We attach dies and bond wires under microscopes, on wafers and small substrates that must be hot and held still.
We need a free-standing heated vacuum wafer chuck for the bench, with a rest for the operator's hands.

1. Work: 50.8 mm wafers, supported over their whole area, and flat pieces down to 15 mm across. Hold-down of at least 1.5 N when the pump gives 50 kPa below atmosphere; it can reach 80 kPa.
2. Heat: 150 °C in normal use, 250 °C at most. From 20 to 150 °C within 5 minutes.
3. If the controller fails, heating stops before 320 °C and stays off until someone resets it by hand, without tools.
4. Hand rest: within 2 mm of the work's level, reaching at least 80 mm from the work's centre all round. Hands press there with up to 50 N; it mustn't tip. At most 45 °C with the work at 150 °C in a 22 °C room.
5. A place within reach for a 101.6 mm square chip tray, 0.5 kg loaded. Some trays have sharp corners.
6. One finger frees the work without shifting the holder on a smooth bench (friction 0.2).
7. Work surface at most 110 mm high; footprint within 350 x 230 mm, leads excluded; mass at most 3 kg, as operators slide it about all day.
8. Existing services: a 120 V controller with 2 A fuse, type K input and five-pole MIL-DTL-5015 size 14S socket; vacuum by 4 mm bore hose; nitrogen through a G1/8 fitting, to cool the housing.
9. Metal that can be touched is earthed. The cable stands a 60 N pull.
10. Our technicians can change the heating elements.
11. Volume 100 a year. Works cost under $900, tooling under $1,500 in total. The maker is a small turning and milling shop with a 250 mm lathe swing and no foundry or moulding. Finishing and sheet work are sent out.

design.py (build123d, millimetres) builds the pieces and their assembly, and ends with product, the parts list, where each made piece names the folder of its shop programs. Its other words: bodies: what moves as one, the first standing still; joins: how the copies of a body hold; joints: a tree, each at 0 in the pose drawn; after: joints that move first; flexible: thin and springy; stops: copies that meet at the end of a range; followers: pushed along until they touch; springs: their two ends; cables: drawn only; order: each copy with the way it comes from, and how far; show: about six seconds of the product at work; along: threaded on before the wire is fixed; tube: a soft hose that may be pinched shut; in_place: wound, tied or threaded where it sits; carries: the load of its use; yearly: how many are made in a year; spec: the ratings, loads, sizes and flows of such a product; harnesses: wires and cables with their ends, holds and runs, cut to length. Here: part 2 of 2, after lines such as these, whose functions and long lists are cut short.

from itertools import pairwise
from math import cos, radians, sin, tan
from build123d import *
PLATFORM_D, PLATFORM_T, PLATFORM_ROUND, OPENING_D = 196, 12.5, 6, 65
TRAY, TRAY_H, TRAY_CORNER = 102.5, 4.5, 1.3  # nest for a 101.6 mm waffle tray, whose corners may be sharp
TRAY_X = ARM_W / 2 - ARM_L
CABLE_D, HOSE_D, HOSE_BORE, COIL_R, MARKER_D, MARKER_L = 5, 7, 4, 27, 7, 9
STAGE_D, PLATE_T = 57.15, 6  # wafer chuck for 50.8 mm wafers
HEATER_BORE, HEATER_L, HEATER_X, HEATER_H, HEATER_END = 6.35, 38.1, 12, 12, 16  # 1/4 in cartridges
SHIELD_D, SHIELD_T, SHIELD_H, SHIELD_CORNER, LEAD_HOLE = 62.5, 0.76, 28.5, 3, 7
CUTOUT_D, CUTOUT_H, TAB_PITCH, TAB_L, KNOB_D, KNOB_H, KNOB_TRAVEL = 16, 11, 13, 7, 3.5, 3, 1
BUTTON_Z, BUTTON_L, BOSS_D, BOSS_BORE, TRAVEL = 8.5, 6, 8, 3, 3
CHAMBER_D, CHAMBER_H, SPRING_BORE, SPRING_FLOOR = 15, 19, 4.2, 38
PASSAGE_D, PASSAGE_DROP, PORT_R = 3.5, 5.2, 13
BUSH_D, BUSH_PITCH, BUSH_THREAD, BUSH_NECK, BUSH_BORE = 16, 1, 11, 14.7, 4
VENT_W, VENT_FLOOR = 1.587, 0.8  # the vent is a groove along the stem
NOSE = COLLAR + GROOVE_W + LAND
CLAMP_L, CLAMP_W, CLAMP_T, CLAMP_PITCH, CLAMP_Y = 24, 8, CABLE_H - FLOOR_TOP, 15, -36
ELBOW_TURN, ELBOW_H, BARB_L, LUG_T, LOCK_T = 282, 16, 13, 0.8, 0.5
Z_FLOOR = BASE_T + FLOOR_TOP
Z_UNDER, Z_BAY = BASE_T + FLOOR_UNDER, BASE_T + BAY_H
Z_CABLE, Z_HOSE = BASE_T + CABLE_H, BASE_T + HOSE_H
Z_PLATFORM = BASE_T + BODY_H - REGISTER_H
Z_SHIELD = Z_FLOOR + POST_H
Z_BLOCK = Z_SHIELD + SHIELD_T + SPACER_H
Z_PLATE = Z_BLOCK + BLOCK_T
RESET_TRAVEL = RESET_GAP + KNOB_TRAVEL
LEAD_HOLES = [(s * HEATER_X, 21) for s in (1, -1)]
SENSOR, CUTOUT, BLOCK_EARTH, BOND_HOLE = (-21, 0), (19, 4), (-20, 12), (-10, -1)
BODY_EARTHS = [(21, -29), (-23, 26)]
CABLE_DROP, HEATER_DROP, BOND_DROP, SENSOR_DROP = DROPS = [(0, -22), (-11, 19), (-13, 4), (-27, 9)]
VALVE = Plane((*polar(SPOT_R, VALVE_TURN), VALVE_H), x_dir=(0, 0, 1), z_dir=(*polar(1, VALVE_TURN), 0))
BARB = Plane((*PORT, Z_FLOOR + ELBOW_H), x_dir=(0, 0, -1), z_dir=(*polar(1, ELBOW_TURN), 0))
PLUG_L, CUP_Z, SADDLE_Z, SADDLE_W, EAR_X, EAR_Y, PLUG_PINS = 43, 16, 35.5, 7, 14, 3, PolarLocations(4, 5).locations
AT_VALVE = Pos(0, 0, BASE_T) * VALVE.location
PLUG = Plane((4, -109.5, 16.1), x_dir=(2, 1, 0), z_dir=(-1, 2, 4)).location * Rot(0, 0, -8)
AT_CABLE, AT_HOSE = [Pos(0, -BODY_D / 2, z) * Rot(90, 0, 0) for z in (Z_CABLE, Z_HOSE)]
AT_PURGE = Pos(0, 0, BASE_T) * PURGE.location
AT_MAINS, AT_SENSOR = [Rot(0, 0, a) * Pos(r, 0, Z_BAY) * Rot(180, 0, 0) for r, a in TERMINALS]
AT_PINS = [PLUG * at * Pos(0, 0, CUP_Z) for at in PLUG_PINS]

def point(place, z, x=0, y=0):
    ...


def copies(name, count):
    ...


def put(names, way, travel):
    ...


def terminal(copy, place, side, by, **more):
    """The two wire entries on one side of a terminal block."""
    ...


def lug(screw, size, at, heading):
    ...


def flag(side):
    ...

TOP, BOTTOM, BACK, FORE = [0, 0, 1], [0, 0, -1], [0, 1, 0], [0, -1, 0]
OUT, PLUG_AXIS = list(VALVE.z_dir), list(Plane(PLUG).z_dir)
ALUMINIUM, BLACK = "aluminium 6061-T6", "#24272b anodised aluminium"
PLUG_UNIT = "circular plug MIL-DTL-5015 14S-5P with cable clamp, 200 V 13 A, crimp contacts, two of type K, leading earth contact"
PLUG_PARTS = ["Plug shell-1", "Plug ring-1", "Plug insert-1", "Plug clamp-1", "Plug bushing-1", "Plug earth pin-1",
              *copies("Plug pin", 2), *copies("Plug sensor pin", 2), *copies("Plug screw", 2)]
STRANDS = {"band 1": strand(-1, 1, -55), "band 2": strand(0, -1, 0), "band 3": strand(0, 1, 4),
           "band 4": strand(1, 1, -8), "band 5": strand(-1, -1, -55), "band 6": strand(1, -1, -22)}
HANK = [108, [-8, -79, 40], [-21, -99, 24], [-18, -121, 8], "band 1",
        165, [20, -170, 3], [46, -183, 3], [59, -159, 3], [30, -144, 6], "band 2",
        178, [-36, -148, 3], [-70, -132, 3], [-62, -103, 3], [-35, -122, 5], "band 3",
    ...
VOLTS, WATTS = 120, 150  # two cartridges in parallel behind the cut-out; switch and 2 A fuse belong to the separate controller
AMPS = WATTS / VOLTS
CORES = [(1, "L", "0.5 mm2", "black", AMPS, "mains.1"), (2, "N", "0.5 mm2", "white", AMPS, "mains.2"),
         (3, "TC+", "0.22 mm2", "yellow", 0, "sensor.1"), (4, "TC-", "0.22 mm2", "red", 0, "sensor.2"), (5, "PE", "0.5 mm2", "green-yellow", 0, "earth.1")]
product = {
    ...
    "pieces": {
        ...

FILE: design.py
        "Hose clip": {"bought": "one-ear hose clip 6.8 to 8 mm, band 5 x 0.5", "material": "stainless steel 304", "finish": "stainless steel"},
        "Grommet": {"bought": "grommet, bore 5, hole 8, panel 6.3", "material": "rubber EPDM", "finish": "black rubber"},
        "Hose grommet": {"bought": "grommet, bore 6.7, hole 10, panel 6.3", "material": "rubber EPDM", "finish": "black rubber"},
        "Lead grommet": {"bought": "silicone grommet, bore 5, hole 7, panel 0.8", "material": "silicone", "finish": "#a8452e rubber"},
        "Cable marker": {"bought": "cable marker sleeve 5 x 9", "material": "PVC", "finish": "white plastic"},
        "Rubber band": {"bought": "rubber band 7 mm wide", "material": "rubber NR", "finish": "#dcbc98 rubber"},
        "Plug shell": {"bought": PLUG_UNIT, "material": ALUMINIUM, "finish": "zinc steel"},
        "Plug ring": {"bought": PLUG_UNIT, "material": ALUMINIUM, "finish": "#8c8868 nickel"},
        "Plug clamp": {"bought": PLUG_UNIT, "material": ALUMINIUM, "finish": "#9c9a84 nickel"},
        "Plug screw": {"bought": PLUG_UNIT, "material": "stainless steel 304", "finish": "nickel"},
        "Plug insert": {"bought": PLUG_UNIT, "material": "bakelite", "finish": "black plastic"},
        "Plug pin": {"bought": PLUG_UNIT, "material": "brass C360", "finish": "gold"},
        "Plug earth pin": {"bought": PLUG_UNIT, "material": "brass C360", "finish": "gold"},
        "Plug sensor pin": {"bought": PLUG_UNIT, "material": "nichrome", "finish": "gold"},
        "Plug bushing": {"bought": PLUG_UNIT, "material": "rubber CR", "finish": "#3c2c24 rubber"},
    },
    "bodies": {"frame": [], "button": ["Button-1", "Valve stem-1", *copies("Stem O-ring", 2)], "reset pin": ["Reset pin-1", "Reset clip-1"], "knob": ["Cutout knob-1"]},
    "joins": [["Label-1", "Body-1", "glue"], ["Hot sign-1", "Platform-1", "glue"], ["Button-1", "Valve stem-1", "press"], ["Hose-1", "Elbow-1", "clamp"], ["Hose clip-1", "Hose-1", "crimp"]],
    # The round stem and pin may also turn, which does nothing
    "joints": [{"name": "release", "type": "slide", "on": "frame", "moves": "button", "at": point(AT_VALVE, 0), "axis": list(-VALVE.z_dir), "range": [0, TRAVEL]},
               {"name": "reset", "type": "slide", "on": "frame", "moves": "reset pin", "at": [*CUTOUT, Z_FLOOR], "axis": TOP, "range": [0, RESET_TRAVEL]},
               {"name": "knob", "type": "slide", "on": "frame", "moves": "knob", "at": [*CUTOUT, Z_BLOCK - CUTOUT_H], "axis": TOP, "range": [0, KNOB_TRAVEL]}],
    "stops": [{"joint": "release", "at": 0, "between": ["Valve stem-1", "Valve bush-1"]}, {"joint": "release", "at": TRAVEL, "between": ["Valve stem-1", "Body-1"]},
              {"joint": "reset", "at": 0, "between": ["Reset clip-1", "Body-1"]}, {"joint": "knob", "at": KNOB_TRAVEL, "between": ["Cutout knob-1", "Thermal cutout-1"]}],
    "followers": [{"joint": "knob", "between": ["Cutout knob-1", "Reset pin-1"], "toward": -1}],
    "springs": [{"copy": "Valve spring-1", "from": ["frame", point(AT_VALVE, -SPRING_FLOOR)], "to": ["button", point(AT_VALVE, -NOSE)]}],
    "harnesses": [
        {"name": "Cable", "after": "Cable clamp-1",
         "ends": {"plug": {"on": "Plug pin-1", "by": "ferrule", "at": point(PLUG, CUP_Z), "out": PLUG_AXIS, "fitted_in_place": True,
                           "pins": {str(n + 1): point(at, 0) for n, at in enumerate(AT_PINS)}},
                  "plug strip": {"by": "strip", "at": point(PLUG, CUP_Z + 10), "along": PLUG_AXIS},
                  "strip": {"by": "strip", "at": [0, -28, Z_CABLE], "along": BACK},
                  "earth": lug("Earth screw-1", "M4", [*BODY_EARTHS[0], Z_BAY], 200),
                  "mains": terminal("Mains terminal block-1", AT_MAINS, 1, "ferrule"),
                  "sensor": terminal("Sensor terminal block-1", AT_SENSOR, -1, "screw")},
         "holds": {"clamp": {"by": "Cable clamp-2", "at": [0, CLAMP_Y, Z_CABLE], "along": BACK},
                   "marker": {"by": "Cable marker-1", "at": point(AT_CABLE, 1.5 + MARKER_L / 2), "along": BACK},
                   "plug clamp": {"by": "Plug bushing-1", "at": point(PLUG, PLUG_L - 4), "along": PLUG_AXIS},
                   "fork": {"at": [*CABLE_DROP, Z_BAY + 1], "along": BOTTOM}, **STRANDS},
         "runs": [["strip", 8, "clamp", 20, "marker", *HANK, "plug clamp", 13, "plug strip"], ["plug strip", 5, "plug"],
                  {"via": ["strip", 29, [*CABLE_DROP, Z_FLOOR - 3], "fork"], "cover": "sleeve"},
                  {"via": ["fork", 62, [6, -21, 16], [20, -14, 16], [31, 1, 18], "mains"], "cover": "sleeve"},
                  {"via": ["fork", 27, [-4, -26, 16], [-10, -26, 17], "sensor"], "cover": "twisted"},
                  ["fork", 50, [-1, -26, 13], [-8, -33, 13], [-4, -39, 18], [5, -36, 21], "earth"]],
         "cables": [{"kind": "5x0.5 PTFE-core flex cable, 300 V, one twisted pair type K", "d": CABLE_D, "from": "plug strip", "to": "strip",
                     "cores": [[net, str(n), str(n), f"{colour} {size}", amps] for n, net, size, colour, amps, _ in CORES]}],
         "wires": [[net, *ends, f"{size} PTFE {colour}", amps] for n, net, size, colour, amps, end in CORES
                   for ends in ((f"plug.{n}", f"plug strip.{n}"), (f"strip.{n}", end))]},
        # The two heaters share a flag for 0.3 to 0.8 mm2 and a twin ferrule
        {"name": "Stage leads", "after": "Lead grommet-1",
         "ends": {"mains": terminal("Mains terminal block-1", AT_MAINS, -1, "ferrule", after="@stage"), "cutout in": flag(-1), "cutout out": flag(1),
                  "right": {"on": "Cartridge heater-1", "by": "lead", "at": [HEATER_X, HEATER_END, Z_BLOCK + HEATER_H], "out": BACK, "row": [1, 0, 0], "pitch": 1.5},
                  "left": {"on": "Cartridge heater-2", "by": "lead", "at": [-HEATER_X, HEATER_END, Z_BLOCK + HEATER_H], "out": BACK, "row": [1, 0, 0], "pitch": 1.5}},
         "holds": {"right fork": {"at": [2, 8.5, 55], "along": [-1, 0, 0]}, "left fork": {"at": [*HEATER_DROP, Z_FLOOR + 1], "along": BOTTOM}},
         "runs": [{"via": ["mains", 52, [-6, 28, 15], [*HEATER_DROP, Z_BAY], "left fork"], "cover": "white sleeve"},
                  ["left fork", 23, [-8, 11, 54], "right fork"], ["right fork", 17, "cutout in"], ["right fork", 11, "cutout out"],
                  {"via": ["right fork", 44, [10, 14, 54], [*LEAD_HOLES[0], Z_SHIELD], "right"], "cover": "white sleeve"},
                  {"via": ["left fork", 42.5, [*LEAD_HOLES[1], Z_SHIELD], "left"], "cover": "white sleeve"}],
         "wires": [["L", "mains.1", "cutout in.1", "AWG22 mica-glass black", AMPS],
                   *[["L cut", "cutout out.1", f"{side}.1", "AWG24 mica-glass black", AMPS / 2] for side in ("right", "left")],
                   *[["N", "mains.2", f"{side}.2", "AWG24 mica-glass white", AMPS / 2] for side in ("right", "left")]]},
        {"name": "Stage earth", "after": "Lead grommet-1",
         "ends": {"block": lug("Block earth screw-1", "M3", [*BLOCK_EARTH, Z_BLOCK], 308), "body": lug("Earth screw-2", "M4", [*BODY_EARTHS[1], Z_BAY], 285)},
         "runs": [["block", 72, [*BOND_HOLE, Z_SHIELD], [*BOND_DROP, Z_FLOOR], [*BOND_DROP, Z_BAY], [-16, 6, 17], "body"]],
         "wires": [["PE", "block.1", "body.1", "AWG20 mica-glass green-yellow"]]},
        {"name": "Sensor leads", "after": "Lead grommet-1",
         "ends": {"sensor": {"on": "Thermocouple-1", "by": "lead", "at": [*SENSOR, Z_BLOCK - 7], "out": BOTTOM, "row": [1, 0, 0], "pitch": 1.5},
                  "block": terminal("Sensor terminal block-1", AT_SENSOR, 1, "screw", after="@stage")},
         "runs": [["sensor", 56, [*SENSOR_DROP, Z_FLOOR], [*SENSOR_DROP, Z_BAY], [-26, 5, 18], "block"]],
         "wires": [["TC+", "sensor.1", "block.1", "AWG24 glass yellow", 0], ["TC-", "sensor.2", "block.2", "AWG24 glass red", 0]]}],
    "order": [
        {"put": ["Body-1"]},
        put("Valve spring-1", OUT, 50),
        {"group": "valve", "steps": [
            {"put": ["Valve stem-1"]}, put("Stem O-ring-1", OUT, 35), put("Stem O-ring-2", list(-VALVE.z_dir), 10),
            put("Valve bush-1", OUT, 35), put("Bush O-ring-1", list(-VALVE.z_dir), 30)]},
        put("@valve", OUT, 35), put("Button-1", OUT, 10),
        put("Elbow-1", TOP, 50), put("Purge washer-1", BACK, 15), put("Purge barb-1", BACK, 15), put(["Grommet-1", "Hose grommet-1"], FORE, 15),
        {"group": "reset", "steps": [{"put": ["Reset pin-1"]}, put("Reset clip-1", [-1, 0, 0], 10)]}, put("@reset", TOP, 85),
        put(["Mains terminal block-1", "Sensor terminal block-1"], BOTTOM, 25), put(copies("Terminal screw", 2), BOTTOM, 30),
        put("Cable clamp-1", TOP, 55), put("Cable clamp-2", TOP, 50), put(copies("Clamp screw", 2), TOP, 55),
        put("Earth lock washer-1", BOTTOM, 25), put("Earth screw-1", BOTTOM, 30),
        put("Hose clip-1", list(BARB.z_dir), 12), {"put": ["Hose-1"], "in_place": "threaded"},
        # The stage is screwed together on the bench, and goes in upright as one unit while its leads are drawn through the floor
        {"group": "stage", "steps": [
            {"put": ["Top plate-1"]}, put("Copper washer-1", BOTTOM, 15), put("Hollow bolt-1", BOTTOM, 15),
            put("Heater block-1", BOTTOM, 90), put(copies("Plate washer", 2), BOTTOM, 70), put(copies("Plate screw", 2), BOTTOM, 90),
            put(copies("Cartridge heater", 2), BACK, 55), put(copies("Set screw", 2), BOTTOM, 75),
            put("Block lock washer-1", BOTTOM, 70), put(["Thermocouple-1", "Block earth screw-1"], BOTTOM, 80), put(["Thermal cutout-1", "Cutout knob-1"], BOTTOM, 75),
            put(copies("Spacer", 3), BOTTOM, 70), put("Heat shield-1", BOTTOM, 95), put(copies("Post", 3), BOTTOM, 75), put(copies("Lead grommet", 3), BOTTOM, 60),
            put("Bolt O-ring-1", BOTTOM, 30), put("Bolt O-ring-2", BOTTOM, 30)]},
        put("@stage", TOP, 90),
        put("Stage washer-1", BOTTOM, 20), put("Disc spring-1", BOTTOM, 20), put("Disc spring-2", BOTTOM, 20), put("Stage nut-1", BOTTOM, 20),
        put("Earth lock washer-2", BOTTOM, 25), put("Earth screw-2", BOTTOM, 30),
        put("Cable marker-1", FORE, 15), put(PLUG_PARTS, FORE, 30),
        put("Platform-1", TOP, 20), put("Rest lock washer-1", BOTTOM, 30), put(copies("Platform screw", 3), BOTTOM, 90), put(copies("Leg", 2), BOTTOM, 20),
        put("Base-1", BOTTOM, 15), put("Earth lock washer-3", BOTTOM, 15), put(copies("Base screw", 3), BOTTOM, 20),
        put("Label-1", [-1, 0, 0], 60), put("Hot sign-1", TOP, 20), {"put": ["Rubber band-1"], "in_place": "wound"}],
    "carries": [{"on": ["Top plate-1"], "newtons": 20}],
    "spec": {"mates": [["Top plate-1", "wafer chuck 50.8", [0, 0, Z_PLATE + PLATE_T], TOP],
                       ["Platform-1", "waffle nest 101.6", [TRAY_X, 0, Z_PLATFORM + PLATFORM_T - TRAY_H], TOP],
                       ["Body-1", "G1/8", point(AT_PURGE, 0), BACK]],
             "wafer": 50.8, "range_c": [20, 250], "volts": VOLTS, "watts": WATTS, "grams": 2720, "mbar": 200, "meets": ["air", "N2"],
             "vacuum": ["Top plate-1", "Hollow bolt-1", "Body-1", "Valve stem-1", "Valve bush-1", "Valve spring-1", "Elbow-1", "Hose-1",
                        "Copper washer-1", "Bush O-ring-1", *copies("Bolt O-ring", 2), *copies("Stem O-ring", 2)],
             "hot": {"Top plate-1": 250, "Heater block-1": 250, **dict.fromkeys(copies("Cartridge heater", 2), 315)},  # the sheaths at full power
             "work": [{"drive": "release", "by": "finger", "out": "release", "travel": TRAVEL}],
             "loads": [{"on": "Platform-1", "newtons": 50, "way": BOTTOM, "at": [75, 0, Z_PLATFORM + PLATFORM_T]}],
             "flows": [{"of": "air", "bar": 0.8, "in": [0, 0, Z_PLATE + PLATE_T - 1], "out": point(BARB.location, BARB_L - 1),
                        "open": {"release": 0}, "shut": {"release": TRAVEL}, "bore": 1},
                       {"of": "air", "in": point(AT_VALVE, 0, (VENT_FLOOR + BUSH_BORE / 2) / 2), "out": point(AT_VALVE, -CHAMBER_H - 10, -PASSAGE_DROP),
                        "open": {"release": TRAVEL}, "shut": {"release": 0}},
                       {"of": "nitrogen", "in": point(AT_PURGE, BARB_L), "out": [(STAGE_D + SHIELD_D) / 4, 0, Z_PLATE], "bore": 2}]},
    "show": [{"move": {"release": z}, "seconds": 1.5} for z in (TRAVEL, 0, TRAVEL, 0)],
}
